**Background**

We supply finished electronic toys to a large toy manufacturer, which reopens our price every year. It wants a foldable camera quadcopter for beginners: a small drone that goes into a bag, unfolds by hand and shows its picture on a phone. Sales are planned at 100,000 a year.

**Goals**

- Hover for 7.5 minutes on a charge, taking 15 W from a 3.7 V battery.
- Still lift 1.2 times its own weight at the end of the charge.
- Hold its height when the beginner lets go of the stick.
- Fold and unfold without tools, and stay open in flight.
- Let the user set the camera by hand from level to at least 70° down.
- Let the user change the battery without tools, and refuse it upside down.
- Allow a crashed arm to be replaced with a screwdriver.

**Constraints**

- Folded, with its propellers on, it must fit a carton insert of 230 × 170 × 60 mm.
- Ready to fly, it weighs at most 150 g.
- It works with our present 2.4 GHz remote, sends video by Wi-Fi, and charges from a 5 V micro-USB B cable.
- It takes a landing of 10 N on any one landing point, and a sideways knock of 8 N at any rotor that pushes the open arm against its end position.
- The motors stop when the radio link is lost, and within 0.5 s when a propeller is blocked. IEC 62115 for electric toys applies.
- It is flown indoors and in calm air outdoors at 0 to 40 °C, and stored at up to 90% humidity.
- The ex-works cost is at most US$17 in the first year, and should fall by 3% a year after that.

**Design reasoning**

## What 15 W and the carton allow

I plan for 112 g, or 1.10 N. Hovering for 7.5 minutes at 15 W takes 15 × 0.125 = 1.88 Wh. A 600 mAh cell holds 0.6 × 3.7 = 2.22 Wh, so 85% of it is used.

Hover power falls as the propellers grow, and the carton limits them. The main choices, worked at those limits:

| Choice | Option | Result |
|---|---|---|
| Drive | Brushed motors, direct, 65 mm propellers | Power rises by 135/65, to about 31 W: out |
| | Brushless motors, direct | Could meet the power, but needs four three-phase controllers: loses on cost |
| | **Brushed motors, geared 6:1, 135 mm propellers** | 15 W: chosen |
| Folding | Arms toward nose and tail | 2 × (55 + 38 + 16.5) = 219 mm long, and 2 × (46 + 67.5) = 227 wide with the blades across; turning them lengthwise makes it longer than 230: out |
| | **Arms toward the waist** | Stays within the body's length: chosen |
| Body | Two shells | Board hangs in the upper shell, and its plugs are reached only with the belly off |
| | **Frame, belly and canopy** | Plugs are reached from above after the hinges are closed: chosen |

## Four arms that fold past each other

The rotors stand at x ±79, y ±74 mm, so neighbouring blade tips clear each other by 148 − 135 = 13 mm. The hinges lie at x ±46.1, y ±55. Folded, two pods meet nose to nose at each flank. Each reaches 16.5 mm beyond its rotor axis, so an arm can be at most 55 − 16.5 = 38.5 mm long. I take 38, which leaves 1 mm between the pods.

The arm turns 120° on a 5 mm post held at both ends. Its two notches and its outline are symmetrical, so one moulding serves all four corners.

An acetal leaf clicks into the hub at each end of the swing. It should let go at about 0.07 N m, or 0.07/0.038 = 1.8 N at the rotor. In flight the rotor's reaction pushes toward folding with at most 0.0019 × 6 × 0.88 = 0.010 N m, a seventh of that.

The open stop bears only 5.8 mm from the hinge. A knock of 8 N gives 8 × 38/5.8 = 52 N there, so the stop is a solid jamb, tied by a web to the post and tenoned into the belly.

The beam is a channel 11.6 wide and 8 high with 0.9 mm walls, and a section modulus of roughly 27 mm³. A 10 N landing bends it with 10 × 38/27 = 14 MPa. Feet under the pods take the ground.

## A gear stage for a small motor

| Axis | Needs | Has |
|---|---|---|
| Motor | 0.7 mN m in hover | 1.0 mN m rated; 1.9 at the current limit |
| Rotor | 0.7 × 6 × 0.88 = 3.7 mN m in hover | 5.3 rated; 10 peak |
| Teeth | 1.9 mN m/1.8 mm = 1.1 N | 2.5 mm of face, module 0.4; about 4 MPa at a form factor of 0.3 |
| Arm fold | 10 mN m | about 70 mN m |
| Camera tilt | weight of the camera, by hand | two O-rings, each squeezed 0.15 mm a side |

Nine teeth drive 54, at a centre distance of 0.4 × 63/2 = 12.6 mm. Nylon 6 swells by about 1.6% at 90% humidity, or 0.18 mm on the gear's 11 mm radius. The roots have 0.23 mm of clearance, but the 0.16 mm of backlash nearly closes, so the gear is PA12, at a higher price. That swells by about 0.4%, or 0.04 mm.

The 1.96 mm shaft runs in two sintered bushes with their middles 11 mm apart. Lift pulls the gear's hub against the lower one. A spindle with two flats drives the propeller, and one screw holds it on.

## Camera, button and battery

The camera turns on two pins between belly and frame, from level to 80° down, with fins as end stops. The O-rings hold it where it is set.

The power button hangs on its own spring arm under the roof and presses a switch on the flight board.

The battery case slides in at the tail under two rails. A key on its lid passes a groove in the tail wall, so an upturned pack is refused at the mouth. A sprung tongue latches it until a finger lifts the tongue through an opening in the belly, and a ridged tab draws the pack out. The charger and its micro-USB socket are inside the case.

## What 100,000 a year asks of the pieces

At this volume moulds pay for themselves. Hulls have 1.5° of draft, and ribs and bosses 0.6°.

| Pieces | Material | Process |
|---|---|---|
| Frame, belly, canopy, button | ABS, shell walls 0.92 to 1.0 mm | injection moulded |
| Arm, arm cover | ABS, 0.9 mm | injection moulded |
| Detent leaf, pinion, spindle | acetal | injection moulded |
| Main gear | PA12 | injection moulded |
| Propellers, two of each hand | PP | injection moulded |
| Rotor shaft | stainless steel 304 | headed, knurled, ground |
| Camera shell and bezel, battery tray and lid | ABS | injection moulded |
| Lenses | PC | injection moulded |
| Foam pads | foam | die-cut |
| Flight, charger and light boards | FR4 | etched, placed, reflowed |

Bought parts are the 8.5 × 20 mm motors, bushes, O-rings, cell, camera module, Wi-Fi board, connectors, switch, aerial and 30 thread-forming screws.

The mass limit keeps the walls thin, opens the frame's deck and slots the belly's floor.

## Electronics and leads

The flight board carries the 2.4 GHz radio, an inertial sensor and a barometer for holding height. Open-cell foam under the roof covers the barometer and keeps the rotors' wash off it. Video has its own bought Wi-Fi board.

Each motor has a MOSFET and a shunt. The controller limits it to 2.9 A and disarms after 0.3 s at that limit. Four motors then take at most 11.6 A, so the supply connectors are rated at 15 A. A motor blocked at low throttle stays below its limit (1.5 V/0.57 Ω = 2.6 A), so the controller also disarms after 0.3 s above half the current that a blocked motor would draw at that throttle: 1.3 A here, where a free rotor takes about 0.6 A.

Motor leads run down the tower, through the beam and past the hinge with slack, then up through a slot in the deck to a plug. The camera's flat cable arches over the Wi-Fi board.

## Assembly and repair

1. Press the leaves into the frame, and set the finished arms on their posts.
2. Fit lights, Wi-Fi board, battery plug and camera to the belly; close it and drive the hinge screws.
3. Screw down the flight board and plug in the leads.
4. Fit the canopy with its button, and drive four screws from below.
5. Slide in the battery, then screw on the propellers.

To replace an arm, take out the battery and take off the canopy, unplug the belly's and the arm's leads, and take off the belly. Gear and spindle are pressed on for good, so the spare part is the whole arm.

## Check against the brief

- **7.5 minutes at 15 W, 3.7 V:** missed with the guards. Without them 85% of the cell is enough, but 14 g more takes about 15 × (126/112)^1.5 = 17.9 W, or 2.24 Wh of the cell's 2.22. A 700 mAh cell of 0.7 × 3.7 = 2.59 Wh must restore the time, but at the present cell's section and density it is 40 × 700/600 = 46.7 mm long. That is 6.7 mm more, and the case has 2.9 mm to spare before its latch, so the case has to be redrawn; the 15 W stays missed, which the buyer must rule on; to be tested in flight.
- **1.2 times the weight at the end:** about 1.35 estimated at 3.5 V, 1.2 with 14 g of guards and added cell, which leaves nothing to spare, so it isn't shown. Grams must come off the guards or the pieces before release; to be tested.
- **Holding height:** to be tested.
- **Folding by hand, staying open:** no tools needed; the holding torque is to be tested.
- **Camera, at least 70° down:** met, 80°.
- **Battery change and refusal upside down:** met; the latch lifts by finger, and an upturned pack with its key is 10.25 + 1.2 = 11.45 mm high at a mouth of 10.5 mm.
- **Arm replaced with a screwdriver:** met; four body and four hinge screws come out from below, and the plugs by hand.
- **230 × 170 × 60 mm folded:** met, 202 × 153 × 51 mm, with the blades turned parallel at 38° to the cross axis.
- **150 g:** 112 g estimated, 126 g with the guards and the larger cell; to be weighed.
- **Remote, Wi-Fi, micro-USB:** provided; the links are to be tested.
- **10 N landing:** 14 MPa in the beam, where ABS yields at about 40; the hinge is to be tested.
- **8 N knock:** 52 N at the stop. At the blades, 49 − 17 = 32 mm above the beam's middle, it also twists the open channel with 8 × 32 = 256 N mm, and that stress is still to be worked out; to be tested.
- **Lost link, blocked propeller, IEC 62115:** 0.3 s is set for a blocked rotor at any throttle, and a lost link is set to disarm the motors too. Blades safe for fingers are missed until the guards are made; the rest is to be tested.
- **0 to 40 °C, 90% humidity:** the PA12 gear swells by 0.04 mm, where PA6 would swell by 0.18 mm and nearly bind. A cold cell gives less, so its energy at 0 °C must be measured against the 2.24 Wh before its size is fixed; the rest is to be tested.
- **US$17, falling by 3% a year:** not costed; moulds, pieces and bought parts have yet to be priced. Brushed motors and one arm and one cover for all corners serve it.

Two weak spots stay open. Full throttle takes about 1.2 mN m, above the motor's rating, so it is for short climbs, and the controller must time them to what a heat run at 40 °C allows. The gears are not sealed against grit: the arm cover's six vents and the motor tower's four windows need screens that still let the motor's cooling air through.

A third must go: a knock of about 2 N in the folding direction folds an arm, and its running blades can hit the next propeller or a child's fingers. Each propeller needs a ring guard, clipped off for folding, that meets the next ring before the blades touch; the four and the larger cell may add 112 × 1.35/1.2 − 112 = 14 g, of which the cell, now 15 g, takes 15 × 100/600 = 2.5 g. Still to be worked out are the guards' clips, their stiffness at (14 − 2.5)/4 = 2.9 g each, and how far a finger reaches past them.

The model below still lacks the guards and the 700 mAh cell with its longer case. I hold its release for both, for the open points above, and for the buyer's ruling on the 17.9 W.

design.py (build123d, millimetres) builds the pieces and their assembly, and ends with product, the parts list, where each made piece names the folder of its shop programs. Its other words: bodies: what moves as one, the first standing still; joins: how the copies of a body hold; joints: a tree, each at 0 in the pose drawn; after: joints that move first; holds_by: the pair that keeps a setting, or hand, or load; stops: copies that meet at the end of a range; couples: gears, screws, belts and cables; followers: pushed along until they touch; cables: drawn only; order: each copy with the way it comes from, and how far; show: about six seconds of the product at work; comes_out: pulls right out; bends: pressed aside as the other moves; limbs: a latch, tab or flap that bends as part of its piece; yearly: how many are made in a year; spec: the ratings, loads, sizes and flows of such a product; drives: what moves each axis; tools: tool points with their payload; balances: it walks, flies, swims or balances. Part 1 of 2:

FILE: design.py
"""Folding camera quadcopter with geared coreless motors. The nose points to -y, +x is its left."""

import math
from functools import cache
from itertools import product as pairs

from build123d import *


# Mouldings: walls, draft and fits
WALL, CANOPY_WALL, ARM_WALL, RIB_T = 1.0, 0.92, 0.9, 1.1
DRAFT, RIB_DRAFT = 1.5, 0.6
GAP = 0.1
LEAD_IN = 0.3
TIGHT, CRUSH, GLUE_GAP, RUN_PLAY = 0.04, 0.09, 0.06, 0.15

# Thread-forming screws: 1.4 mm for covers and boards, 1.7 mm for hinges and body
SCREW_D, PILOT_D, CLEAR_D, BOSS_D, PILOT_DEPTH = 1.4, 1.1, 1.6, 3, 5
BIG_SCREW_D, BIG_PILOT_D, BIG_CLEAR_D, BIG_BOSS_D = 1.7, 1.35, 1.9, 3.4

# Axes: each corner is (side, end), +1 for left and for rear
ROTOR_X, ROTOR_Y = 79, 74
ARM_ANGLE, ARM_LENGTH, FOLD = 30, 38, 120
CORNERS = {"front left": (1, -1), "front right": (-1, -1), "rear left": (1, 1), "rear right": (-1, 1)}
BLADE_ANGLE = {"front left": 62, "front right": 117, "rear left": 116, "rear right": 61}

# Body: outlines are the left half, (x, y, corner radius), from the nose to the tail
BELLY_Z, PARTING_Z, DECK_Z, WAIST_Z, APRON_Z = 3.5, 13, 25.5, 22.5, 16.4
FLOOR_Z = BELLY_Z + WALL
FRONT_Y, TAIL_Y = -62, 72
HULL = [(21, FRONT_Y, 2), (30.4, -52.5, 2), (30.4, -17, 2), (26, -8, 2), (26, 17, 2), (31, 30, 3), (26.6, TAIL_Y, 4)]
WAIST = [(-17, DECK_Z), (-15, WAIST_Z), (13, WAIST_Z), (17, DECK_Z)]
LEDGE_X, LEDGE_SLOPE = 24.5, 15
BELLY_CHAMFER = 0.8
HEELS, HEEL_SIZE, HEEL_Z = [(27.4, -22), (27.6, 33)], (3, 7), 1.6
CANOPY = [(20.8, -74, 1.5), (30.4, -60, 3), (30.5, -17, 1.5), (25.8, -8, 1.5), (25.2, 15, 10), (22.6, 69, 3), (13, 74, 8)]
APRON_END, CREASE_R, CANOPY_EDGE_R = -59, 3, 0.8
# Canopy roof, rows of (y, half width of the crown, height of its crease, its rise, fall of the side band)
ROOF = [(-76, 20.8, 29.7, 0.1, 0.3), (-60, 18, 32.2, 0.5, 0.34), (-45, 16.4, 33.4, 0.8, 0.34), (-28, 15.6, 33.7, 0.9, 0.34),
        (-10, 15.3, 33.4, 0.9, 0.38), (12, 15, 32.9, 0.9, 0.5), (35, 14.8, 31.8, 0.9, 0.47), (55, 14.5, 30.6, 0.8, 0.38), (76, 14.2, 28.7, 0.7, 0.28)]
BUTTON_Y, BUTTON_Z, BUTTON_D, BUTTON_GAP, NECK_W, NECK_END = 11.7, 33.8, 11.6, 0.4, 4, 7.8
BUTTON_T, STEM_D, ARM_ROOT, BUTTON_PEG, PEG_D, BUTTON_SEAT_Z = 1.1, 2, 14, 16, 1.8, 31.6
GROOVE_D, GROOVE_W, GROOVE_DEPTH = 7.2, 0.8, 0.15
KEY_GAP, TOE_Y, TOE_GAP = 0.3, -4.8, 1.7
BODY_SCREWS = [(side * x, y) for x, y in ((20.7, -64.9), (19.2, 54)) for side in (1, -1)]
NOSE_POST_D, NOSE_POST_Z = 5.8, 6.2
WELL_D, WELL_BORE, WELL_TOP, SPIGOT = 5.3, 3.45, 21, 0.6
WELL_SEAT_Z, BOSS_FLOORS = WELL_TOP - SPIGOT - 1.2, (29.7, 29.7, 27.8, 27.8)
COMB_X, COMB_Y, COMB_SLOTS, COMB_SLOT = 15.2, 23.5, (17, 20), (1.3, 2.4)  # slots that grip the motor's and the light's pair of leads
REST_Y = 10.2
VENT_X, VENT_Y, VENT_PITCH, VENTS, VENT_SIZE = 8, -29, 3.2, 4, (13, 1.6)
SIDE_VENTS = [(19.9, 0, 7, 15), (21.5, -48.4, 9, 4), (21.5, 45.6, 9, 3), (20.5, 63.6, 7.6, 3)]  # rows of (x, y, length, slots)
BAY_WINDOW = [(12.6, -9.6, 4), (12.6, 49, 4)]

# Shoulders: (along the arm from the hinge, toward the closed side, corner radius)
SHOULDER = [(-30, -11.4, 0), (2.2, -8.6, 2), (6.6, -6, 2), (6.6, 6, 2), (2.2, 8.6, 2), (-30, 12, 0)]
TONGUE = [(-28, -5.6, 0), (4.6, -3.4, 3), (4.6, 3.4, 3), (-28, 5.6, 0)]
EAR_Z, FORK_Z, EAVE_Z, SHOULDER_Z, TONGUE_Z, EAVE = 10.6, 21.2, 22.3, 23.5, 24.2, 1.6
EAR_FLOOR = EAR_Z + 1.2
POST_D, COLLAR_D, STOP_END, JAMB_BACK, GUSSET = 5, 7.2, 5.8, -1.6, 0.9
TONGUE_HOLLOW = [(-24, -4, 0), (-4.4, -2.7, 1), (-4.4, 2.7, 1), (-24, 4, 0)]

# Detent, placed as the shoulder's corners are; open or folded, it lets go at about 0.07 N m, or 2 N at the pod
LEAF_T, LEAF_H, LEAF_TOP, LEAF_L, LEAF_ANGLE, KNEE_L, KNEE_R = 1.6, 4.4, 20.9, 15.5, 40, 1.6, 0.5
NOSE_R, NOSE_REACH, PRELOAD, LEAF_RELIEF = 0.8, 5.2, 0.45, (5, 0.4)
NOTCH_ANGLE, NOTCH_FLANK, NOTCH_R = 180 - FOLD / 2, 42, 0.9
KEY_W, KEY_L, KEY_H, EYE_W = 1.8, 7.2, 2.8, 3.6

# Arm: x runs outward, from the rotor's axis
BEAM_W, BEAM_CHAMFER = 11.6, 1.2
BEAM_Z0, BEAM_Z1 = PARTING_Z + GAP, FORK_Z - GAP
WIRE_WINDOW_Z = 16.1
POD_R, POD_END, POD_CORNER_R, POD_CORNER_Y = 14.6, -20, 4.5, 4.2
POD_Z0, POD_Z1, POD_TOP, POD_CHAMFER, POD_EDGE_R = 7.3, 25.3, 26.3, 2.6, 0.8
CROWN_D, CROWN_Z, POD_RIB_T, POD_RIB_TOE, POD_RIB_PITCH, POD_RIBS = 8.6, 29, 1.2, 3.4, 40, 7
TOWER_D, TOWER_Z, TOWER_EDGE, WINDOW_W, WINDOW_Z, CAP_R = 12, 36.8, 1.4, 3, 30.8, 2.9
DUCT_W, DUCT_END, RISER_W, RISER_END = 2.1, -18.4, 6.6, -23
BAND_Z0, BAND_Z1, BAND_OUT, BAND_ANGLE, LUG_X, LUG_D = 17.5, 20.5, 0.9, 50, 14.6, 3.6
COVER_Z, COVER_INSET = POD_Z0 - ARM_WALL, 0.4
BEAM_SCREW_X, LUG_PILOT_DEPTH, DOORWAY_W, DOORWAY_Z = -25, 9, 3, 17.8
FLUTE_W, FLUTE_R, WEB_END = 2.6, 4.85, -9.4
FOOT_D, COVER_VENT_D, COVER_VENT_R = 5.4, 6, 9.3
SPOKES, SPOKE_R, SPOKE_ROOT_Z = 6, 12.6, 2

# Drive: 8520 coreless motor, one spur stage, ISO 2795 bushes
MODULE, PINION_TEETH, GEAR_TEETH, SHIFT = 0.4, 9, 54, 0.45
# Addendum and dedendum in modules, and thinning; 0.23 at the roots and 0.16 of backlash leave room for the PA12 gear to swell by 1%
PINION_TOOTH, GEAR_TOOTH = (0.87, 1.55, 0.05), (0.97, 1.45, 0.11)
RATIO = GEAR_TEETH / PINION_TEETH
MOTOR_X = -MODULE * (PINION_TEETH + GEAR_TEETH) / 2
MOTOR_D, MOTOR_L, MOTOR_Z, MOTOR_SHAFT_D, MOTOR_SHAFT_L = 8.5, 20, 14.2, 1, 4.8
SEAT_Z, MOTOR_PROP = 20, 2.7
PINION_Z, PINION_W = 9.8, 3.6
GEAR_Z, GEAR_W, GEAR_WEB, GEAR_RIM_D, GEAR_HUB_D, GEAR_HUB_Z = 10.3, 2.5, 0.9, 18.2, 4.2, 9
GEAR_HOLE_D, GEAR_HOLE_R, GEAR_HOLES = 4.6, 6, 6
GEAR_RIBS, GEAR_RIB_R, GATE_R = 3, 3.5, 2.8
BUSH_BORE, BUSH_D, BUSH_L, BUSH_PROUD = 2, 4, 3, 0.2
BUSH_Z = (15.2, CROWN_Z + BUSH_PROUD - BUSH_L)
SHAFT_D, JOURNAL_D, SHAFT_TIP_D, SHAFT_HEAD_D, SHAFT_HEAD_H, SHAFT_TOP = 2, 1.96, 1.8, 3.2, 0.7, 38
SPINDLE_Z, SPINDLE_COLLAR_D, SPINDLE_D, SPINDLE_FLATS, FLATS_Z, SPINDLE_TOP = 29.4, 5, 3.9, 3.1, 41.5, 46.4

# Propeller: x along the blade, y toward its leading edge
PROP_R = 67.5
HUB_D, HUB_Z0, HUB_Z1, HUB_FLOOR, RECESS_D = 6, 34.5, 51, 1.2, 4.6
PLATE_L, PLATE_W, PLATE_H, BLADE_ROOT = 12, 8, 3.6, 2.6
PLANFORM = [(BLADE_ROOT, -3.3, 0), (21.5, -14.4, 4), (45, -9, 100), (PROP_R, -5, 4), (PROP_R - 1, 5.3, 3), (19.5, 9.3, 10), (BLADE_ROOT, 3.4, 0)]
# Rows of (radius, height on the blade's axis, pitch angle, middle of the chord, chord, thickness)
BLADE = [(2, 49.4, 12, 0, 9, 1.4), (12, 48.8, 19, -1.1, 17, 1.1), (22, 48.6, 20, -2.5, 23, 0.95), (33, 48.7, 18, -1.8, 20, 0.9),
         (45, 48.9, 15, -0.8, 16.5, 0.85), (57, 49, 11, -0.3, 13.5, 0.8), (69, 49, 7, 0.2, 10.5, 0.8)]
CAMBER_R, BLADE_EDGE = 27, 0.6

# Camera: its origin is on the tilt axis
CAMERA_Y, CAMERA_R, CAMERA_FACE, BEZEL_T, TILT = -64, 7.9, -4, 2, 80
PIN_D, RING_CORD, RING_SEAT_D, RING_X = 3, 1, 4.7, 9  # O-ring 3 x 1
CAMERA_Z = PARTING_Z - RING_SEAT_D / 2
CHEEK_X0, CHEEK_X1, CHEEK_R, CHEEK_CHAMFER = 8.3, 10.9, 3.4, 2
FIN_X, FIN_T, FIN_H, FIN_L, LINTEL_Z, FLEX_NOTCH_Z = 4.6, 1.2, 1.6, 9.8, 19, 23
SENSOR_W, SENSOR_T, BARREL_D, FLEX_W = 8, 2.4, 7, 6.6  # flat cable of 21 ways at 0.3 mm pitch
SENSOR_KEY_X, SENSOR_KEY_T = 2.8, 1.2
VIDEO_Y, VIDEO_SIZE, PAD_SIZE, PAD_T = -43, (24, 18), 15, 1

# Battery
BATTERY_W, BATTERY_Y0, BATTERY_Y1 = 28.4, -12, TAIL_Y
BATTERY_Z0, BATTERY_Z1, BATTERY_WALL, BAY_PLAY = FLOOR_Z + 0.05, 14.8, 0.9, 0.2
CELL_SIZE, CELL_Y, CELL_HEAD, CELL_PLAY = (25, 40, 7.5), 28.7, (21, 3, 4), 0.5  # the pouch, and its protection circuit in front
RAIL_X, RAIL_H, FENCE = 12, 3, (25, 35)
KEY_RIB_X, KEY_RIB_SIZE, TAB_SIZE, TAB_RIDGE = -8.5, (1, 20, 1.2), (18, 7), (1.2, 0.7)
LATCH_W, LATCH_ROOT, LATCH_TIP, CATCH_Y, CATCH_PLAY, BARB, BARB_L, LATCH_ROOM = 15, 53, 66, 65, 0.4, 0.8, 4, 1.4
LATCH_T = 1.1
CHARGER_SIZE, CHARGER_Z, CHARGER_SCREWS = (25.6, 15), 8.6, [(-10.2, 4.8), (10.2, 4.8)]
CHARGER_Y = BATTERY_Y0 + BATTERY_WALL + 0.2 + CHARGER_SIZE[1] / 2
POWER_X, POWER_W, POWER_H, POWER_L, POWER_PITCH, BLADE_SIZE = -6, 8.6, 3.6, 5, 4, (2, 5, 0.5)
THERMISTOR_PAD, CHARGE_LAMP, LAMP_HOLE, POCKET_WALL = (0.6, 5.4), (10.3, 1.3), 2, 1.25
USB_X, USB_W, USB_H = 6, 8.4, 3.2  # micro-USB B

# Boards
BOARD_T, BOARD_CORNER, LEAD_HOLE, SUPPLY_HOLE = 0.8, 1, 0.8, 1.3
FLIGHT_SIZE, FLIGHT_Y, FLIGHT_Z = (36, 38), -1.5, 26
FLIGHT_SCREWS = [(side * 15, y) for y in (-8, 7.5) for side in (1, -1)]
SOCKET_Y, MOTOR_SOCKET_X, LIGHT_SOCKET_X, VIDEO_SOCKET = 15.6, 13.4, 6.6, (0, -8.6)
SOCKET_PITCH, SOCKET_L, SOCKET_H = 1.2, 4.5, 1.5  # Molex Pico-EZmate 78171
SUPPLY_PITCH, SUPPLY_Y, SUPPLY_SIZE, SUPPLY_NOSE, SUPPLY_GRIP = 3, -17, (7, 6, 3.6), 3.4, 3.4
SUPPLY_PADS = [(way * SUPPLY_PITCH / 2, SUPPLY_Y + 1.8) for way in (-1, 1)]
BAROMETER, BAROMETER_H, BAROMETER_FOAM, BAROMETER_FOAM_T, FOAM_SQUEEZE = (-15.2, -2.4), 0.95, 5, 4, 0.8  # Bosch BMP280
AERIAL_PAD, AERIAL_D, AERIAL_OUT, AERIAL_L = (16, 0), 0.7, 5, 27
SWITCH_SIZE, SWITCH_KEY_H, SWITCH_TRAVEL = (4.7, 3.5, 1.6), 2.5, 0.7  # Panasonic EVQP2
LIGHT_X, LIGHT_Y, LIGHT_Z, LIGHT_SIZE, LIGHT_SCREW, LIGHT_PADS = 21.5, 33, 8.4, (7, 17), 5.6, [(-1.1, -6.4), (1.1, -6.4)]
LENS_D, LENS_FLANGE_D = 5.4, 7

# Windows in the frame's deck, as left halves, and the one in each side of the waist beside the flight board
FRONT_COMB_Y, REAR_COMB_Y = FLIGHT_Y - COMB_Y, FLIGHT_Y + COMB_Y
DECK_WINDOWS = [[(18, -58, 3), (24, -46, 3), (25.6, FRONT_COMB_Y, 2), (COMB_X, FRONT_COMB_Y, 0.4), (COMB_X, -19, 1), (11.5, -19, 1.5), (11.5, -15, 2)], [(11.5, -11.5, 2), (11.5, 8, 2)],
                [(11.5, 12.5, 2), (11.5, 18.5, 1), (COMB_X, 18.5, 1), (COMB_X, REAR_COMB_Y, 0.4), (22, REAR_COMB_Y, 0.6), (22, 58, 2), (17, 68, 2)]]
WAIST_WINDOW = (18, -13, 23.2, 11, 2)

UP = (Align.CENTER, Align.CENTER, Align.MIN)
CUT = Mode.SUBTRACT


def lean(height, draft=DRAFT):
    return abs(height) * math.tan(math.radians(draft))


def polar(radius, angle):
    return radius * math.cos(math.radians(angle)), radius * math.sin(math.radians(angle))


def both_sides(half):
    return [*half, *((-x, y, r) for x, y, r in reversed(half))]


def oblong(x0, y0, x1, y1, r=0):
    return [(x0, y0, r), (x1, y0, r), (x1, y1, r), (x0, y1, r)]


def centred(x, y, width, length, r=0):
    return oblong(x - width / 2, y - length / 2, x + width / 2, y + length / 2, r)


def spun(corners, angle):
    return [(*polar(math.hypot(x, y), angle + math.degrees(math.atan2(y, x))), r) for x, y, r in corners]


def plan(corners, inset=0, z=0):
    """The level outline through corners (x, y, radius) at height z, set in all round by inset."""
    if sum(a[0] * b[1] - b[0] * a[1] for a, b in zip(corners, [*corners[1:], corners[0]])) < 0:
        corners = corners[::-1]
    spots, moved = [Vector(x, y) for x, y, _ in corners], []
    for k, (_, _, radius) in enumerate(corners):
        come, go = (spots[k] - spots[k - 1]).normalized(), (spots[(k + 1) % len(spots)] - spots[k]).normalized()
        inward = Vector(-come.Y - go.Y, come.X + go.X) / (1 + come.dot(go))
        moved.append((spots[k] + inward * inset, radius and max(radius - inset * math.copysign(1, come.cross(go).Z), 0.3)))
    with BuildSketch(Plane.XY.offset(z)) as outline:
        Polygon(*((spot.X, spot.Y) for spot, _ in moved), align=None)
        for spot, radius in moved:
            if radius:
                fillet(outline.vertices().sort_by_distance(spot)[0], radius)
    return outline.sketch


def profile(plane, points):
    with BuildSketch(plane) as outline:
        Polygon(*points, align=None)
    return outline.sketch


def block(corners, levels, mode=Mode.ADD):
    """A body on one outline, through levels (z, inset)."""
    loft([plan(corners, inset, z) for z, inset in levels], ruled=True, mode=mode)


def rib(corners, root, tip, mode=Mode.ADD):
    """A rib or a pocket that has the outline at its tip and widens toward its root."""
    block(corners, [(root, -lean(tip - root, RIB_DRAFT)), (tip, 0)], mode)


def post(x, y, d, root, tip, mode=Mode.ADD):
    """A boss or a cored hole that is d across at its tip and widens toward its root."""
    radii = (d / 2 + lean(tip - root, RIB_DRAFT), d / 2)
    with Locations((x, y, min(root, tip))):
        Cone(*(radii if root < tip else radii[::-1]), abs(tip - root), align=UP, mode=mode)


def disc(x, y, d, z0, z1, mode=Mode.ADD):
    with Locations((x, y, min(z0, z1))):
        Cylinder(d / 2, abs(z1 - z0), align=UP, mode=mode)


def slab(x0, y0, z0, x1, y1, z1, mode=Mode.ADD):
    with Locations(((x0 + x1) / 2, (y0 + y1) / 2, (z0 + z1) / 2)):
        Box(abs(x1 - x0), abs(y1 - y0), abs(z1 - z0), mode=mode)


def lead_in(x, y, d, mouth, inward, size=LEAD_IN):
    """The chamfer at the mouth of a bore that runs up (inward = 1) or down (-1)."""
    radii = (d / 2 + size, d / 2 - size)
    with Locations((x, y, mouth + min(inward, 0) * 2 * size)):
        Cone(*radii[::inward], 2 * size, align=UP, mode=CUT)


def pilot(x, y, mouth, inward, depth=PILOT_DEPTH, d=PILOT_D):
    post(x, y, d - lean(depth, RIB_DRAFT), mouth, mouth + inward * depth, CUT)
    lead_in(x, y, d, mouth, inward, 0.2)


def turned(points, mode=Mode.ADD, x=0):
    """A body of revolution about the upright through x, from (radius, z)."""
    revolve(profile(Plane.XZ, [(x + r, z) for r, z in points]), Axis((x, 0, 0), (0, 0, 1)), mode=mode)


# Places

def hand(corner):
    """+1 where the rotor turns anticlockwise; there the shoulder is closed on the arm's +y side."""
    return corner[0] * corner[1]


def arm_place(corner):
    side, end = corner
    heading = end * ARM_ANGLE if side > 0 else 180 - end * ARM_ANGLE
    return Location((side * ROTOR_X, end * ROTOR_Y, 0), (0, 0, heading))


def on_arm(corner, x, y, z):
    return tuple((arm_place(corner) * Pos(x, y, z)).position)


def at_hinge(corner, along, across):
    return on_arm(corner, along - ARM_LENGTH, hand(corner) * across, 0)[:2]


def round_hinge(corner, corners):
    return [(*at_hinge(corner, along, across), r) for along, across, r in corners]


HINGES = [at_hinge(corner, 0, 0) for corner in CORNERS.values()]
LEAF_ROOT = Vector(polar(NOSE_REACH, NOTCH_ANGLE)) + Vector(polar(KNEE_L, LEAF_ANGLE + 90)) - Vector(polar(LEAF_L, LEAF_ANGLE))
EYE = LEAF_ROOT - Vector((KEY_L - KEY_W) / 2, 0)


# Canopy

def roof_section(y, half, crease, rise, fall, sink):
    edge = 34
    with BuildSketch(Plane.XZ.offset(-y)) as section:
        with BuildLine():
            top = crease - sink * math.hypot(1, fall)
            ThreePointArc((-half, top), (0, crease + rise - sink), (half, top))
            eave = top - (edge - half) * fall
            Polyline((half, top), (edge, eave), (edge, 5), (-edge, 5), (-edge, eave), (-half, top))
        make_face()
        fillet(section.vertices().group_by(Axis.Y)[-1], CREASE_R - sink)
    return section.sketch


@cache
def canopy_body(inset):
    with BuildPart() as body:
        loft([roof_section(*row, inset) for row in ROOF])
        block(both_sides(CANOPY), [(APRON_Z - 2, inset - lean(2)), (APRON_Z + 22, inset + lean(22))], Mode.INTERSECT)
        if not inset:
            sides = body.faces().filter_by(lambda face: abs(face.normal_at().Z) < 0.1)
            fillet(sides.edges().filter_by(lambda edge: edge.bounding_box().min.Z > APRON_Z), CANOPY_EDGE_R)
    return body.part


def under_rim():
    """All that lies below the canopy's rim, seen from the side."""
    return profile(Plane.YZ, [(-100, -10), (100, -10), (100, DECK_Z), *WAIST[::-1], (APRON_END, DECK_Z), (APRON_END - 0.6, APRON_Z), (-100, APRON_Z)])


def button_outline(gap, z):
    """The button's disc and neck about its own middle, with gap all round."""
    with BuildSketch(Plane.XY.offset(z)) as outline:
        Circle(BUTTON_D / 2 + gap)
        Rectangle(NECK_W + 2 * gap, NECK_END + gap / 2, align=(Align.CENTER, Align.MIN))
    return outline.sketch


STEM_Z = FLIGHT_Z + BOARD_T + SWITCH_KEY_H + KEY_GAP
FOAM_SEAT_Z = FLIGHT_Z + BOARD_T + BAROMETER_H + BAROMETER_FOAM_T - FOAM_SQUEEZE
ABOVE_ROOF = BUTTON_Z + 2


def make_canopy():
    with BuildPart() as canopy:
        add(canopy_body(0))
        add(canopy_body(CANOPY_WALL), mode=CUT)
        extrude(under_rim(), amount=50, both=True, mode=CUT)
        with BuildPart():  # short screw bosses, cored up to the roof, and the seats of the button and of the barometer's foam
            for x, y in BODY_SCREWS:
                post(x, y, BIG_BOSS_D, ABOVE_ROOF, WELL_TOP - SPIGOT)
                rib(oblong(x, y - 0.4, x + math.copysign(8, x), y + 0.4), ABOVE_ROOF, DECK_Z + 0.3)
            disc(0, BUTTON_Y + BUTTON_PEG, NECK_W, BUTTON_SEAT_Z, ABOVE_ROOF)
            disc(0, BUTTON_Y + BUTTON_PEG, PEG_D, BUTTON_SEAT_Z - 2, BUTTON_SEAT_Z)
            for size in ((BAROMETER_FOAM, ARM_WALL), (ARM_WALL, BAROMETER_FOAM)):
                rib(centred(BAROMETER[0], FLIGHT_Y + BAROMETER[1], *size), ABOVE_ROOF, FOAM_SEAT_Z)
            block(both_sides(CANOPY), [(APRON_Z, CANOPY_WALL / 2), (ABOVE_ROOF + 2, CANOPY_WALL / 2 + lean(ABOVE_ROOF + 2 - APRON_Z))], Mode.INTERSECT)
            loft([roof_section(*row, CANOPY_WALL / 2) for row in ROOF], mode=Mode.INTERSECT)
        for (x, y), floor in zip(BODY_SCREWS, BOSS_FLOORS):
            pilot(x, y, WELL_TOP - SPIGOT, 1, floor - WELL_TOP + SPIGOT, BIG_PILOT_D)
        extrude(Pos(0, BUTTON_Y) * button_outline(BUTTON_GAP, BUTTON_SEAT_Z), amount=4, mode=CUT)
    return canopy.part


def make_button():
    """Its spring arm runs on under the roof, to an eye on the canopy's peg."""
    under, arm_z = BUTTON_Z - BUTTON_T, BUTTON_SEAT_Z - BUTTON_T
    with BuildPart() as button:
        extrude(button_outline(0, under), amount=BUTTON_Z - under)
        chamfer(button.edges().group_by(Axis.Z)[-1], 0.25)
        turned([((GROOVE_D - GROOVE_W) / 2, BUTTON_Z), (GROOVE_D / 2, BUTTON_Z - GROOVE_DEPTH), ((GROOVE_D + GROOVE_W) / 2, BUTTON_Z)], CUT)
        slab(-NECK_W / 2, NECK_END - BUTTON_T, arm_z, NECK_W / 2, NECK_END, under)
        slab(-NECK_W / 2, NECK_END, arm_z, NECK_W / 2, BUTTON_PEG, BUTTON_SEAT_Z)
        disc(0, BUTTON_PEG, NECK_W, BUTTON_SEAT_Z - 1.8, BUTTON_SEAT_Z)
        disc(0, BUTTON_PEG, PEG_D + GLUE_GAP, BUTTON_SEAT_Z - 1.8, BUTTON_SEAT_Z, CUT)
        lead_in(0, BUTTON_PEG, PEG_D, BUTTON_SEAT_Z, -1, 0.2)
        post(0, 0, STEM_D, under, STEM_Z)
        rib(centred(0, TOE_Y, 2, 1), under, FLIGHT_Z + BOARD_T + TOE_GAP)  # toe that lands on bare board when the rim is pressed hard
    return button.part


# Frame

@cache
def frame_body(inset):
    """Hull and shoulders above the parting, set in by inset."""
    with BuildPart() as body:
        block(both_sides(HULL), [(PARTING_Z, inset), (DECK_Z - inset, inset + lean(DECK_Z - inset - PARTING_Z))])
        dip = [(y + math.copysign(inset / 2, y), z - inset) for y, z in WAIST]
        extrude(profile(Plane.YZ, [*dip, (dip[-1][0], ABOVE_ROOF), (dip[0][0], ABOVE_ROOF)]), amount=40, both=True, mode=CUT)
        for side in (1, -1):
            ledge = [(side * LEDGE_X, DECK_Z - inset), (side * 40, DECK_Z - inset - lean(40 - LEDGE_X, LEDGE_SLOPE)), (side * 40, ABOVE_ROOF), (side * LEDGE_X, ABOVE_ROOF)]
            extrude(profile(Plane.XZ, ledge), amount=80, dir=(0, 1, 0), mode=CUT)
        for corner in CORNERS.values():
            eave = inset + lean(EAVE_Z - PARTING_Z, RIB_DRAFT)
            block(round_hinge(corner, SHOULDER), [(PARTING_Z, inset), (EAVE_Z - inset * 0.8, eave), (SHOULDER_Z - inset * 1.2, eave + EAVE - inset * 0.5)])
    return body.part


def fork_opening(corner):
    """The room that the beam sweeps, from its open stop to its folded one."""
    half = BEAM_W / 2
    x, y = polar(half, 270 - FOLD)
    far_x, far_y = polar(17, -FOLD)
    sweep_plan = [(10, 9, 0), (STOP_END, 9, 0), (STOP_END, half, 0), (0, half, 0), (x, y, 0), (x + far_x, y + far_y, 0), (10, y + far_y, 0)]
    draft = lean(FORK_Z - PARTING_Z, RIB_DRAFT)
    block(round_hinge(corner, sweep_plan), [(PARTING_Z, 0), (FORK_Z - GUSSET, draft), (FORK_Z, draft + GUSSET)])


BAY_X = BATTERY_W / 2 + BAY_PLAY
BAY_Z = BATTERY_Z1 + BAY_PLAY
PLUG_Y1 = BATTERY_Y0 - POCKET_WALL
PLUG_Y0 = PLUG_Y1 - POWER_L
POWER_Z = CHARGER_Z + BOARD_T + POWER_H / 2
CAMERA_NOTCH = oblong(-CHEEK_X0, CAMERA_Y - 6, CHEEK_X0, CAMERA_Y + 6.5)
FLEX_NOTCH = oblong(-FLEX_W / 2 - 0.4, CAMERA_Y - 6, FLEX_W / 2 + 0.4, CAMERA_Y + 6.5)
# How far below the optical axis the fins lie, so that they meet the lintel at full tilt
FIN_DROP = (FRONT_Y + WALL + lean(LINTEL_Z - PARTING_Z) - CAMERA_Y) * math.sin(math.radians(TILT)) - (LINTEL_Z - CAMERA_Z) * math.cos(math.radians(TILT)) + 0.05
BAY_MOUTH = oblong(-BAY_X, TAIL_Y - 3, BAY_X, TAIL_Y + 3)


def cheek(side):
    return oblong(side * (CHEEK_X0 - 0.2), CAMERA_Y - CHEEK_R, side * CHEEK_X1, FRONT_Y + 0.7)


def tongue_hollow(corner, rise=0):
    block(round_hinge(corner, TONGUE_HOLLOW), [(FORK_Z, 0), (TONGUE_Z - RIB_T + rise, 0.1)])


def bay_mouth():
    """The notch in the tail wall, with a lead-in, and the groove for the key on the battery's lid."""
    width, _, height = KEY_RIB_SIZE
    rib(BAY_MOUTH, PARTING_Z, BAY_Z)
    extrude(profile(Plane.YZ, [(TAIL_Y - 0.8, BAY_Z), (TAIL_Y + 0.8, BAY_Z), (TAIL_Y + 0.8, BAY_Z + 0.8)]), amount=BAY_X, both=True)
    rib(centred(KEY_RIB_X, TAIL_Y, width + 4 * BAY_PLAY, 6), PARTING_Z, BAY_Z + height)


def rail_relief(side, mode=Mode.ADD):
    """Under the rear window the rail is a low bar."""
    block(oblong(side * (RAIL_X - 2), 18, side * (RAIL_X + 2.4), 68.5), [(BAY_Z + RAIL_H, lean(DECK_Z - BAY_Z - RAIL_H, 3)), (DECK_Z + 0.5, 0)], mode)


def make_frame():
    with BuildPart() as frame:
        add(frame_body(0))
        with BuildPart():
            for corner in CORNERS.values():
                block(round_hinge(corner, TONGUE), [(SHOULDER_Z - 0.2, 0), (TONGUE_Z, 0.4)])
            for side in (1, -1):
                block(cheek(side), [(PARTING_Z, 0), (PARTING_Z + 3, 0.2)])
        with BuildPart(mode=CUT):
            add(frame_body(WALL))
            for corner in CORNERS.values():
                tongue_hollow(corner)
            with BuildPart(mode=CUT):
                for corner in CORNERS.values():  # pad of the detent leaf, the solid jamb that is the open stop, and the web that ties it to the post
                    rib(round_hinge(corner, centred(EYE.X, EYE.Y, KEY_L + 0.8, KEY_W + 0.8, 1.2)), DECK_Z, LEAF_TOP)
                    rib(round_hinge(corner, [(JAMB_BACK, BEAM_W / 2 + 0.2, 0), (0.6, BEAM_W / 2 + 0.2, 0), (1.4, BEAM_W / 2 - 0.3, 0), (7, BEAM_W / 2 - 0.3, 0), (7, 10, 0), (JAMB_BACK, 10, 0)]), DECK_Z, PARTING_Z - 1)
                    rib(round_hinge(corner, oblong(-2.5, -1.5, 7, 10)), DECK_Z, FORK_Z)
                for side in (1, -1):  # rails that hold the battery down and the leads off it, from the mouth to its nose
                    rib(oblong(side * RAIL_X, BATTERY_Y0 + 1, side * (RAIL_X + WALL), TAIL_Y), DECK_Z, BAY_Z)
        with BuildPart(mode=CUT):
            for corner in CORNERS.values():
                fork_opening(corner)
            for window in DECK_WINDOWS:
                extrude(plan(both_sides(window), z=WAIST_Z - 2), amount=6)
            for side in (1, -1):
                rail_relief(side)
                x0, y0, x1, y1, radius = WAIST_WINDOW
                extrude(plan(oblong(side * x0, y0, side * x1, y1, radius), z=WAIST_Z - 2), amount=3)
            for (side, end), x in pairs(CORNERS.values(), COMB_SLOTS):
                extrude(plan(centred(side * x, FLIGHT_Y + end * COMB_Y, COMB_SLOT[0], 2 * COMB_SLOT[1], 0.5), z=DECK_Z - 2), amount=3)
            rib(CAMERA_NOTCH, PARTING_Z, LINTEL_Z)
            rib(FLEX_NOTCH, PARTING_Z, FLEX_NOTCH_Z)
            bay_mouth()
        for corner in CORNERS.values():  # tenon by which the jamb's foot bears on the rim of the belly's ear
            with BuildPart():
                block(round_hinge(corner, SHOULDER), [(EAR_FLOOR + GAP, WALL + 0.3 + GAP), (PARTING_Z, WALL + 2 * GAP)])
                rib(round_hinge(corner, oblong(JAMB_BACK, BEAM_W / 2 + 0.25, 3, 10)), PARTING_Z, EAR_FLOOR, Mode.INTERSECT)
        with BuildPart():  # hinge posts, keys of the leaves, bosses of the flight board
            with Locations(*HINGES):
                disc(0, 0, COLLAR_D, FORK_Z, SHOULDER_Z - WALL / 2)
                post(0, 0, POST_D - RUN_PLAY, FORK_Z, EAR_FLOOR + LEAD_IN)
                with Locations((0, 0, EAR_FLOOR)):
                    Cone((POST_D - RUN_PLAY) / 2 - LEAD_IN, (POST_D - RUN_PLAY) / 2, LEAD_IN, align=UP)
                pilot(0, 0, EAR_FLOOR, 1, FORK_Z - EAR_FLOOR, BIG_PILOT_D)
            for corner in CORNERS.values():
                with BuildSketch(Plane.XY.offset(LEAF_TOP)):
                    with Locations(at_hinge(corner, EYE.X, EYE.Y)):
                        SlotOverall(KEY_L, KEY_W, rotation=hand(corner) * ARM_ANGLE)
                extrude(amount=-KEY_H)
            with Locations(*FLIGHT_SCREWS):
                post(0, FLIGHT_Y, BOSS_D, WAIST_Z - WALL / 2, FLIGHT_Z)
            post(0, REST_Y, 2.4, WAIST_Z - WALL / 2, FLIGHT_Z)  # bears the push on the switch
            post(POWER_X, PLUG_Y1 - 0.7, 1.6, WAIST_Z - WALL / 2, POWER_Z + POWER_H / 2 + RUN_PLAY)  # keeps the battery plug in its pocket
        with Locations(*FLIGHT_SCREWS):
            pilot(0, FLIGHT_Y, FLIGHT_Z, -1, FLIGHT_Z - WAIST_Z + WALL)
    return frame.part


# Belly

@cache
def belly_hull(inset):
    with BuildPart() as body:
        knee = inset + lean(PARTING_Z - BELLY_Z - BELLY_CHAMFER)
        block(both_sides(HULL), [(BELLY_Z + inset, knee + BELLY_CHAMFER - inset * 0.6), (BELLY_Z + BELLY_CHAMFER + inset * 0.4, knee), (PARTING_Z, inset)])
    return body.part


SADDLES = [(RING_SEAT_D, CHEEK_X0 - 1, RING_X + 0.7), (PIN_D + 2 * GAP, CHEEK_X0, CHEEK_X1 + 1)]
LIGHTS = [(side * LIGHT_X, end * LIGHT_Y, end) for side, end in CORNERS.values()]


def ear(corner):
    return round_hinge(corner, SHOULDER)


def saddle(x, d):
    with BuildSketch(Plane.YZ.offset(x)) as outline:
        with Locations((CAMERA_Y, CAMERA_Z)):
            Circle(d / 2)
            Rectangle(d, 5, align=(Align.CENTER, Align.MIN))
    return outline.sketch


def make_belly():
    nose_wells, tail_wells = BODY_SCREWS[:2], BODY_SCREWS[2:]
    with BuildPart() as belly:
        add(belly_hull(0))
        with BuildPart():  # lower ears of the hinge forks
            for corner in CORNERS.values():
                block(ear(corner), [(EAR_Z, 0.4), (PARTING_Z, 0)])
                block(ear(corner), [(EAR_FLOOR, WALL + 0.3), (PARTING_Z, WALL + 0.1)], CUT)
            with Locations(*HINGES):
                disc(0, 0, COLLAR_D, EAR_FLOOR, PARTING_Z)
                disc(0, 0, POST_D, EAR_FLOOR, PARTING_Z, CUT)
                lead_in(0, 0, POST_D, PARTING_Z, -1)
                disc(0, 0, BIG_CLEAR_D, EAR_Z, PARTING_Z, CUT)
        with BuildPart():  # cheeks of the camera, and heels under the hips
            for side in (1, -1):
                block(cheek(side), [(CAMERA_Z - CHEEK_R, 0.1), (PARTING_Z, 0)])
                for x, y in HEELS:
                    block(centred(side * x, y, *HEEL_SIZE, 1.2), [(HEEL_Z, 0.3), (BELLY_Z + 0.5, 0)])
            y, z = CAMERA_Y - CHEEK_R, CAMERA_Z - CHEEK_R
            extrude(profile(Plane.YZ, [(y, z), (y + CHEEK_CHAMFER, z), (y, z + CHEEK_CHAMFER)]), amount=CHEEK_X1, both=True, mode=CUT)
        with BuildPart(mode=CUT):
            add(belly_hull(WALL))
            for side in (1, -1):  # battery guides
                rib(oblong(side * BAY_X, PLUG_Y1, side * (BAY_X + WALL), TAIL_Y + 2), BELLY_Z, FLOOR_Z + 2, CUT)
        with BuildPart():
            with Locations(*nose_wells):
                post(0, 0, NOSE_POST_D, PARTING_Z, NOSE_POST_Z)
                post(0, 0, WELL_D, PARTING_Z, WELL_TOP)
            for x, y in nose_wells:
                rib(oblong(x - math.copysign(2.2, x), y, x + math.copysign(0.4, x), FRONT_Y + 0.8), PARTING_Z, NOSE_POST_Z)
            rib(oblong(-FIN_X - 1.5, CAMERA_Y + 8.2, FIN_X + 1.5, CAMERA_Y + 8.2 + RIB_T), FLOOR_Z, CAMERA_Z - FIN_DROP - FIN_H - 0.03)  # level stop of the camera
            with Locations(*tail_wells):
                post(0, 0, WELL_D, BELLY_Z + WALL / 2, WELL_TOP)
            for side in (1, -1):  # fences that keep the rear leads out of the battery's way
                rib(oblong(side * (BAY_X + 0.2), FENCE[0], side * (BAY_X + 0.2 + ARM_WALL), FENCE[1]), FLOOR_Z, BAY_Z)
            for corner in CORNERS.values():  # fins that keep the detent leaves on their keys
                rib(round_hinge(corner, centred(EYE.X + 1.5, EYE.Y, RIB_T, EYE_W - 0.4)), EAR_FLOOR - GAP, LEAF_TOP - LEAF_H - RUN_PLAY)
            # pocket in which the battery plug floats to meet its socket; its rear wall is the battery's stop
            pocket = oblong(POWER_X - POWER_W / 2, PLUG_Y0, POWER_X + POWER_W / 2, PLUG_Y1)
            block(pocket, [(FLOOR_Z, -POCKET_WALL - 0.08), (POWER_Z - 1, -POCKET_WALL)])
            block(pocket, [(FLOOR_Z, -GAP), (POWER_Z - 1, -GAP - 0.08)], CUT)
            for x, y, end in LIGHTS:  # boss and rest of each light board
                post(x, y + end * LIGHT_SCREW, BOSS_D, FLOOR_Z, LIGHT_Z)
                pilot(x, y + end * LIGHT_SCREW, LIGHT_Z, -1, LIGHT_Z - FLOOR_Z)
                rib(oblong(x - 2, y - end * 4, x + 2, y - end * (4 + RIB_T)), FLOOR_Z, LIGHT_Z)
        with BuildPart(mode=CUT):
            with Locations(*BODY_SCREWS):
                post(0, 0, WELL_BORE, BELLY_Z, WELL_SEAT_Z)
                disc(0, 0, BIG_CLEAR_D, WELL_SEAT_Z, WELL_TOP)
                post(0, 0, BIG_BOSS_D + 2 * GAP, WELL_TOP, WELL_TOP - SPIGOT)
            rib(CAMERA_NOTCH, BELLY_Z - 1, PARTING_Z)
            for side in (1, -1):  # saddles of the camera's O-rings and pins
                for d, x0, x1 in SADDLES:
                    extrude(saddle(side * x0, d), amount=side * (x1 - x0))
            rib(BAY_MOUTH, PARTING_Z, FLOOR_Z)
        with BuildSketch(Plane.XY.offset(BELLY_Z)):  # openings in the floor
            add(plan(both_sides(BAY_WINDOW)))
            add(plan(oblong(-LATCH_W / 2 - 2, CATCH_Y - 13, LATCH_W / 2 + 2, CATCH_Y + CATCH_PLAY, 1.5)))
            with Locations((0, VENT_Y + VENT_PITCH)), GridLocations(2 * VENT_X, VENT_PITCH, 2, VENTS):
                SlotOverall(*VENT_SIZE)
            for x, y, length, slots in SIDE_VENTS:
                with Locations((0, y)), GridLocations(2 * x, VENT_PITCH, 2, slots):
                    SlotOverall(length, VENT_SIZE[1])
            with Locations(*(light[:2] for light in LIGHTS)):
                Circle(LENS_D / 2)
        extrude(amount=WALL, mode=CUT)
    return belly.part


# Arm

def pod_plan(inset, z):
    centre = Vector(POD_END + POD_CORNER_R, POD_CORNER_Y)
    flank = math.degrees(math.atan2(centre.Y, centre.X) - math.acos((POD_R - POD_CORNER_R) / centre.length))
    big, small = POD_R - inset, POD_CORNER_R - inset
    upper = [Vector(polar(big, flank)), *(centre + Vector(polar(small, a)) for a in (flank, (flank + 180) / 2, 180))]
    lower = [Vector(p.X, -p.Y) for p in upper]
    with BuildSketch(Plane.XY.offset(z)) as outline:
        with BuildLine():
            ThreePointArc(lower[0], (big, 0), upper[0])
            for points in (upper, lower):
                Line(*points[:2])
                ThreePointArc(*points[1:])
            Line(upper[-1], lower[-1])
        make_face()
    return outline.sketch


def beam_plan(inset, z):
    half = BEAM_W / 2 - inset
    with BuildSketch(Plane.XY.offset(z)) as outline:
        with BuildLine():
            ThreePointArc((-ARM_LENGTH, half), (-ARM_LENGTH - half, 0), (-ARM_LENGTH, -half))
            Polyline((-ARM_LENGTH, -half), (POD_END + 0.6 - inset * 0.8, -half), (POD_END + 0.6 - inset * 0.8, half), (-ARM_LENGTH, half))
        make_face()
    return outline.sketch


def pod_body(inset, mode=Mode.ADD):
    knee = inset + lean(POD_Z1 - POD_Z0, 1.2)
    loft([pod_plan(inset, POD_Z0), pod_plan(knee, POD_Z1 - inset * 0.7), pod_plan(knee + POD_CHAMFER - inset * 0.8, POD_TOP - inset)], ruled=True, mode=mode)


def beam_body(inset, mode=Mode.ADD):
    knee = inset + lean(BEAM_Z1 - BEAM_Z0, 0.8)
    levels = [(inset, BEAM_Z0), (knee, BEAM_Z1 - BEAM_CHAMFER - inset * 0.4), (knee + BEAM_CHAMFER - inset * 0.6, BEAM_Z1 - inset)]
    loft([beam_plan(*level) for level in levels], ruled=True, mode=mode)


def sector(radius, angle, z):
    with BuildSketch(Plane.XY.offset(z)) as outline:
        Circle(radius)
        Polygon((0, 0), polar(40, -angle), polar(40, angle), align=None, mode=Mode.INTERSECT)
    return outline.sketch


def tower_windows():
    """The four windows' outlines; the motor's leads leave by the inboard one."""
    far, half = TOWER_D / 2 + 0.3, WINDOW_W / 2
    along = [oblong(MOTOR_X + way * CAP_R, -half, MOTOR_X + way * far, half) for way in (1, -1)]
    return along + [oblong(MOTOR_X - half, way * CAP_R, MOTOR_X + half, way * far) for way in (1, -1)]


DUCT = oblong(DUCT_END, -DUCT_W / 2, MOTOR_X, DUCT_W / 2)
DOORWAY = oblong(POD_END - 1.5, -DOORWAY_W / 2, POD_END + 1.6, DOORWAY_W / 2)
FLUTES = centred(MOTOR_X, 0, FLUTE_W, 2 * FLUTE_R)
HUB_BACK = oblong(-ARM_LENGTH - 8, -8, -ARM_LENGTH - 1, 8)
MOTOR_TOP = MOTOR_Z + MOTOR_L
# The nose bears on the notch's inner flank only, and so presses the arm against its stop
NOTCH_ROOT = Vector(polar(NOSE_REACH + PRELOAD - NOSE_R / math.sin(math.radians(NOTCH_FLANK)), NOTCH_ANGLE)) - Vector(polar(PRELOAD, NOTCH_ANGLE + NOTCH_FLANK))

def make_arm():
    with BuildPart() as arm:
        pod_body(0)
        fillet(arm.edges().filter_by_position(Axis.Z, POD_Z1 - GAP, POD_Z1 + GAP), POD_EDGE_R)
        beam_body(0)
        rib(oblong(POD_END - 0.05, GAP - BEAM_W / 2, POD_END + 0.8, BEAM_W / 2 - GAP), BEAM_Z0, POD_Z0)  # flat that the cover's riser meets
        # band and lug for the clip-on guard
        post(LUG_X, 0, LUG_D, BAND_Z0, POD_Z0)
        post(LUG_X, 0, LUG_D, BAND_Z0, BAND_Z1)
        loft([sector(POD_R + BAND_OUT - 0.3, BAND_ANGLE, BAND_Z0), sector(POD_R + BAND_OUT - 0.4, BAND_ANGLE, BAND_Z1)])
        loft([sector(POD_R + 0.05, BAND_ANGLE, POD_Z0), sector(POD_R + 0.17, BAND_ANGLE, BAND_Z0)])
        # crown and its ribs, which widen toward their toes
        post(0, 0, CROWN_D, POD_Z1, CROWN_Z)
        toe = POD_R - POD_CHAMFER - 0.5
        with BuildPart():
            wedge = [(3.6, -POD_RIB_T / 2, 0), (toe + 1, -POD_RIB_TOE / 2, 0), (toe + 1, POD_RIB_TOE / 2, 0), (3.6, POD_RIB_T / 2, 0)]
            for k in range(POD_RIBS):
                rib(spun(wedge, (k - POD_RIBS // 2) * POD_RIB_PITCH), POD_Z1, CROWN_Z)
            turned([(0, POD_Z1), (toe, POD_Z1), (toe, POD_TOP), (CROWN_D / 2 - 0.2, CROWN_Z - 0.1), (0, CROWN_Z - 0.1)], Mode.INTERSECT)
        # motor tower, with the wire duct on its inboard side
        turned([(0, POD_Z1 - 0.5), (TOWER_D / 2, POD_Z1 - 0.5), (TOWER_D / 2 - 0.3, TOWER_Z), (0, TOWER_Z)], x=MOTOR_X)
        fillet(arm.edges().sort_by(Axis.Z)[-1], TOWER_EDGE)
        block(oblong(DUCT_END - 1.15, -2.4, MOTOR_X, 2.4, 1.2), [(POD_Z1 - 0.5, 0), (WINDOW_Z, 0.2)])
        with BuildPart(mode=CUT):
            pod_body(ARM_WALL)
            beam_body(ARM_WALL)
            rib(DOORWAY, POD_Z0, DOORWAY_Z)
            post(0, 0, BUSH_D + 2 * ARM_WALL, POD_TOP, BUSH_Z[0] + BUSH_PROUD, CUT)
            post(MOTOR_X, 0, MOTOR_D + 2 * (ARM_WALL + GAP), POD_TOP, SEAT_Z, CUT)
            rib(oblong(MOTOR_X, -0.45, 0, 0.45), POD_TOP, SEAT_Z + 0.5, CUT)
            post(LUG_X, 0, BOSS_D, POD_TOP, POD_Z0, CUT)
            for way in (1, -1):  # the beam's walls run on through the pod to the motor's socket
                inner, outer = way * (BEAM_W / 2 - ARM_WALL), way * (BEAM_W / 2 - GAP)
                rib(oblong(POD_END, inner, WEB_END, outer), POD_TOP, BEAM_Z0 + 0.3, CUT)
                rib(oblong(2 * MOTOR_X - WEB_END, way * MOTOR_PROP, WEB_END, outer + way * 0.5), POD_TOP, SEAT_Z + 0.1, CUT)
            rib(centred(STOP_END - ARM_LENGTH - 0.6, 0, ARM_WALL, BEAM_W), BEAM_Z1, WIRE_WINDOW_Z, CUT)  # backs the wall that meets the open stop
            post(BEAM_SCREW_X, 0, BOSS_D, BEAM_Z1, BEAM_Z0 + ARM_WALL, CUT)
            # the hub's back is solid above the wire window
            rib(oblong(-ARM_LENGTH - 8, -8, -ARM_LENGTH - 0.3, 8), BEAM_Z1, WIRE_WINDOW_Z, CUT)
            rib(HUB_BACK, BEAM_Z0, WIRE_WINDOW_Z)
            post(-ARM_LENGTH, 0, POST_D + 1.8, BEAM_Z1, BEAM_Z0, CUT)
        # hinge bore and detent notches
        post(-ARM_LENGTH, 0, POST_D, BEAM_Z1, BEAM_Z0, CUT)
        lead_in(-ARM_LENGTH, 0, POST_D + 0.2, BEAM_Z1, -1)
        vee = [NOTCH_ROOT, *(NOTCH_ROOT + Vector(polar(3.5, NOTCH_ANGLE + flank)) for flank in (NOTCH_FLANK, -NOTCH_FLANK))]
        for way in (1, -1):
            rib([(spot.X - ARM_LENGTH, way * spot.Y, r) for spot, r in zip(vee, (NOTCH_R, 0, 0))], BEAM_Z1, WIRE_WINDOW_Z, CUT)
        # bush seats with three crush flats; the gear's hub and the spindle keep the bushes against their shoulders
        post(0, 0, BUSH_D - 0.8, BUSH_Z[0], BUSH_Z[1], CUT)
        for z in BUSH_Z:
            with BuildSketch(Plane.XY.offset(z)):
                Circle((BUSH_D + TIGHT) / 2)
                RegularPolygon((BUSH_D - CRUSH) / 2, 3, major_radius=False, mode=Mode.INTERSECT)
            extrude(amount=BUSH_L, mode=CUT)
        lead_in(0, 0, BUSH_D, BUSH_Z[0] + BUSH_PROUD, 1)
        lead_in(0, 0, BUSH_D, CROWN_Z, -1)
        # socket of the 8520 motor: four straight ribs in the drafted bore grip the can, and ledges under the cap stop it
        bore = (MOTOR_D + TIGHT) / 2
        with BuildPart(mode=CUT):
            turned([(0, SEAT_Z), (bore + lean(MOTOR_TOP - SEAT_Z, RIB_DRAFT), SEAT_Z), (bore, MOTOR_TOP),
                    (CAP_R + 0.5, MOTOR_TOP), (CAP_R + 0.3, TOWER_Z - WALL), (0, TOWER_Z - WALL)], x=MOTOR_X)
            crush = [(-0.3, SEAT_Z), (0.3, SEAT_Z), (0.5, MOTOR_TOP), (-0.5, MOTOR_TOP)]
            for angle in range(45, 360, 90):
                face = Plane((MOTOR_X, 0, 0), polar(1, angle + 90), polar(1, angle)).offset((MOTOR_D - CRUSH) / 2)
                extrude(profile(face, crush), amount=0.5, dir=face.z_dir, mode=CUT)
        lead_in(MOTOR_X, 0, MOTOR_D + 0.1, SEAT_Z, 1)
        rib(DUCT, MOTOR_Z, WINDOW_Z, CUT)
        rib(FLUTES, SEAT_Z - 0.5, WINDOW_Z, CUT)  # lead the rotor's wash from the windows down along the can
        for window in tower_windows():
            rib(window, TOWER_Z, WINDOW_Z, CUT)
        pilot(LUG_X, 0, POD_Z0, 1, LUG_PILOT_DEPTH)
        pilot(BEAM_SCREW_X, 0, BEAM_Z0 + ARM_WALL, 1)
    return arm.part


RISER_FACE = POD_END - 2 * GAP
RISER_POCKET = oblong(RISER_END + ARM_WALL, ARM_WALL - RISER_W / 2, POD_END + 3, RISER_W / 2 - ARM_WALL)


def spoke(angle):
    """A drafted gusset under the cover's plate."""
    def section(x, z):
        half, foot = ARM_WALL / 2 + 0.05, ARM_WALL / 2 + 0.05 - lean(POD_Z0 - z, RIB_DRAFT)
        return profile(Plane.YZ.offset(x), [(-half, POD_Z0), (-foot, z), (foot, z), (half, POD_Z0)]).rotate(Axis.Z, angle)
    loft([section(FOOT_D / 2 - 0.6, SPOKE_ROOT_Z), section(SPOKE_R, COVER_Z - 0.6)], ruled=True)


def make_arm_cover():
    strip = BEAM_W / 2 - ARM_WALL - GAP
    with BuildPart() as cover:
        rib(oblong(RISER_END, -RISER_W / 2, POD_END + 2, RISER_W / 2), BEAM_Z0, COVER_Z)
        slab(-ARM_LENGTH + 4, -strip, BEAM_Z0, RISER_FACE, strip, BEAM_Z0 + ARM_WALL)
        rib(oblong(RISER_FACE, -8, 0, 8), BEAM_Z0 + ARM_WALL, POD_Z0, CUT)
        rib(RISER_POCKET, BEAM_Z0 + ARM_WALL, POD_Z0, CUT)
        extrude(pod_plan(COVER_INSET, COVER_Z), amount=ARM_WALL)
        disc(LUG_X, 0, LUG_D + 0.2, COVER_Z, POD_Z0)
        for way in (1, -1):  # lips that locate it in the pod
            lip = [(POD_R - 2 * ARM_WALL - GAP, POD_Z0), (POD_R - ARM_WALL - GAP, POD_Z0), (POD_R - ARM_WALL - 2 * GAP, POD_Z0 + 1), (POD_R - 2 * ARM_WALL - GAP, POD_Z0 + 1)]
            revolve(profile(Plane.XZ.rotated((0, 0, way * 60 - 40)), lip), Axis.Z, 80)
            post(MOTOR_X - MOTOR_PROP, way * MOTOR_PROP, 1.8, POD_Z0, MOTOR_Z - 0.05)  # keeps the motor in its socket
        block(oblong(-FOOT_D / 2, -FOOT_D / 2, FOOT_D / 2, FOOT_D / 2, FOOT_D / 2 - 0.4), [(0, 0.4), (0.4, 0), (COVER_Z, -0.4)])
        for k in range(SPOKES):  # spokes that carry the landing from the foot to the pod's rim
            spoke(k * 360 / SPOKES)
        post(0, 0, FOOT_D - 2 * ARM_WALL, POD_Z0, ARM_WALL, CUT)
        with BuildSketch(Plane.XY.offset(COVER_Z)):
            with PolarLocations(COVER_VENT_R, SPOKES, 180 / SPOKES):
                Circle(COVER_VENT_D / 2)
        extrude(amount=ARM_WALL, mode=CUT)
        disc(LUG_X, 0, CLEAR_D, COVER_Z, POD_Z0, CUT)
        disc(BEAM_SCREW_X, 0, CLEAR_D, BEAM_Z0, BEAM_Z0 + ARM_WALL, CUT)
    return cover.part


def make_detent():
    """A leaf along x, whose eye sits on a key of the frame; its nose is drawn into the hub by the preload."""
    tail = Vector(polar(KEY_L - KEY_W, 180 - LEAF_ANGLE))
    with BuildPart() as detent:
        with BuildSketch() as outline:
            SlotCenterPoint((LEAF_L / 2, 0), (0, 0), LEAF_T)
            knee, face = LEAF_L - NOSE_R, -LEAF_T / 2  # the shank tapers toward the knee, so that only the nose touches the hub
            Polygon((knee - LEAF_RELIEF[0], face), (knee, face), (knee, face + LEAF_RELIEF[1]), align=None, mode=CUT)
            SlotCenterPoint((LEAF_L, -KNEE_L / 2), (LEAF_L, 0), 2 * NOSE_R)
            fillet(outline.vertices().sort_by_distance((knee, face + LEAF_RELIEF[1]))[0], KNEE_R)
            SlotCenterPoint(tail / 2, tail, EYE_W)
            fillet([outline.vertices().sort_by_distance((EYE_W / 2, way * LEAF_T / 2))[0] for way in (1, -1)], 0.5)
            SlotCenterPoint(tail / 2, tail, KEY_W - CRUSH, mode=CUT)
        extrude(amount=LEAF_H / 2, both=True)
        chamfer([edge for face in detent.faces().filter_by(Plane.XY) for edge in face.inner_wires()[0].edges()], 0.2)
    return detent.part


# Drive

def gear_outline(teeth, shift, addendum, dedendum, thinning, phase, z):
    """Involute teeth at 20 degrees; the middle of one lies at the angle phase."""
    pitch = MODULE * teeth / 2
    base, tip, root = pitch * math.cos(math.radians(20)), pitch + MODULE * (addendum + shift), pitch - MODULE * (dedendum - shift)
    involute = lambda r: math.sqrt((r / base) ** 2 - 1) - math.acos(base / r)
    thickness = MODULE * (math.pi / 2 + 2 * shift * math.tan(math.radians(20))) - thinning
    half = lambda r: math.degrees(thickness / (2 * pitch) + involute(pitch) - involute(max(r, base)))
    start, step = max(root, base), 360 / teeth
    with BuildSketch(Plane.XY.offset(z)) as outline:
        with BuildLine():
            edges = []
            for middle in (phase + k * step for k in range(teeth)):
                spot = lambda r, way, turn=0: polar(r, middle + turn + way * half(r))
                for way in (-1, 1):
                    edges.append(Edge.make_three_point_arc(spot(start, way), spot((start + tip) / 2, way), spot(tip, way)))
                    if root < base:
                        edges.append(Edge.make_line(spot(root, way), spot(base, way)))
                edges += [Edge.make_line(spot(tip, -1), spot(tip, 1)), Edge.make_line(spot(root, 1), spot(root, -1, step))]
            add(edges)
        make_face()
    return outline.sketch


def make_pinion():
    with BuildPart() as pinion:
        extrude(gear_outline(PINION_TEETH, SHIFT, *PINION_TOOTH, 0, 0), amount=PINION_W, dir=(0, 0, 1))
        disc(0, 0, MOTOR_SHAFT_D - TIGHT, 0, PINION_W, CUT)
        lead_in(0, 0, MOTOR_SHAFT_D, PINION_W, -1, 0.15)
    return pinion.part


GEAR_HUB_TOP = BUSH_Z[0] - GAP
GATE_ANGLE = 180 / GEAR_HOLES


def make_main_gear():
    with BuildPart() as gear:
        extrude(gear_outline(GEAR_TEETH, -SHIFT, *GEAR_TOOTH, 180 / GEAR_TEETH, GEAR_Z), amount=GEAR_W, dir=(0, 0, 1))
        web = GEAR_Z + (GEAR_W - GEAR_WEB) / 2
        post(0, 0, GEAR_RIM_D, GEAR_Z, web, CUT)
        post(0, 0, GEAR_RIM_D, GEAR_Z + GEAR_W, web + GEAR_WEB, CUT)
        post(0, 0, GEAR_HUB_D, web, GEAR_HUB_Z)
        post(0, 0, GEAR_HUB_D - 0.6, web, GEAR_HUB_TOP)
        for k in range(GEAR_RIBS):  # one takes the gate, clear of the thrust face and of the shaft's head
            rib(spun(oblong(1.5, -0.5, GEAR_RIB_R, 0.5), GATE_ANGLE + k * 360 / GEAR_RIBS), web, GEAR_HUB_Z)
        with BuildSketch(Plane.XY.offset(web)):
            with PolarLocations(GEAR_HOLE_R, GEAR_HOLES):
                Circle(GEAR_HOLE_D / 2)
        extrude(amount=GEAR_WEB, mode=CUT)
        disc(0, 0, SHAFT_D - TIGHT, GEAR_HUB_Z, GEAR_HUB_TOP, CUT)
        lead_in(0, 0, SHAFT_D, GEAR_HUB_Z, 1)
    return gear.part


def shaft_profile(journal_d=JOURNAL_D):
    """Head, knurled seat of the gear, journal, and the thinner knurled tip that passes the bushes."""
    head, seat, journal, tip = SHAFT_HEAD_D / 2, SHAFT_D / 2, journal_d / 2, SHAFT_TIP_D / 2
    foot = GEAR_HUB_Z - SHAFT_HEAD_H
    return [(0, foot), (head - 0.2, foot), (head, foot + 0.2), (head, GEAR_HUB_Z), (seat + 0.2, GEAR_HUB_Z), (seat, GEAR_HUB_Z + 0.2),
            *([(seat, GEAR_HUB_TOP - 0.5), (journal, GEAR_HUB_TOP - 0.5)] if journal < seat else []),
            (journal, SPINDLE_Z - 0.2), (tip, SPINDLE_Z + 0.1), (tip, SHAFT_TOP - LEAD_IN), (tip - 0.2, SHAFT_TOP), (0, SHAFT_TOP)]


def make_rotor_shaft():
    with BuildPart() as shaft:
        turned(shaft_profile())
    return shaft.part
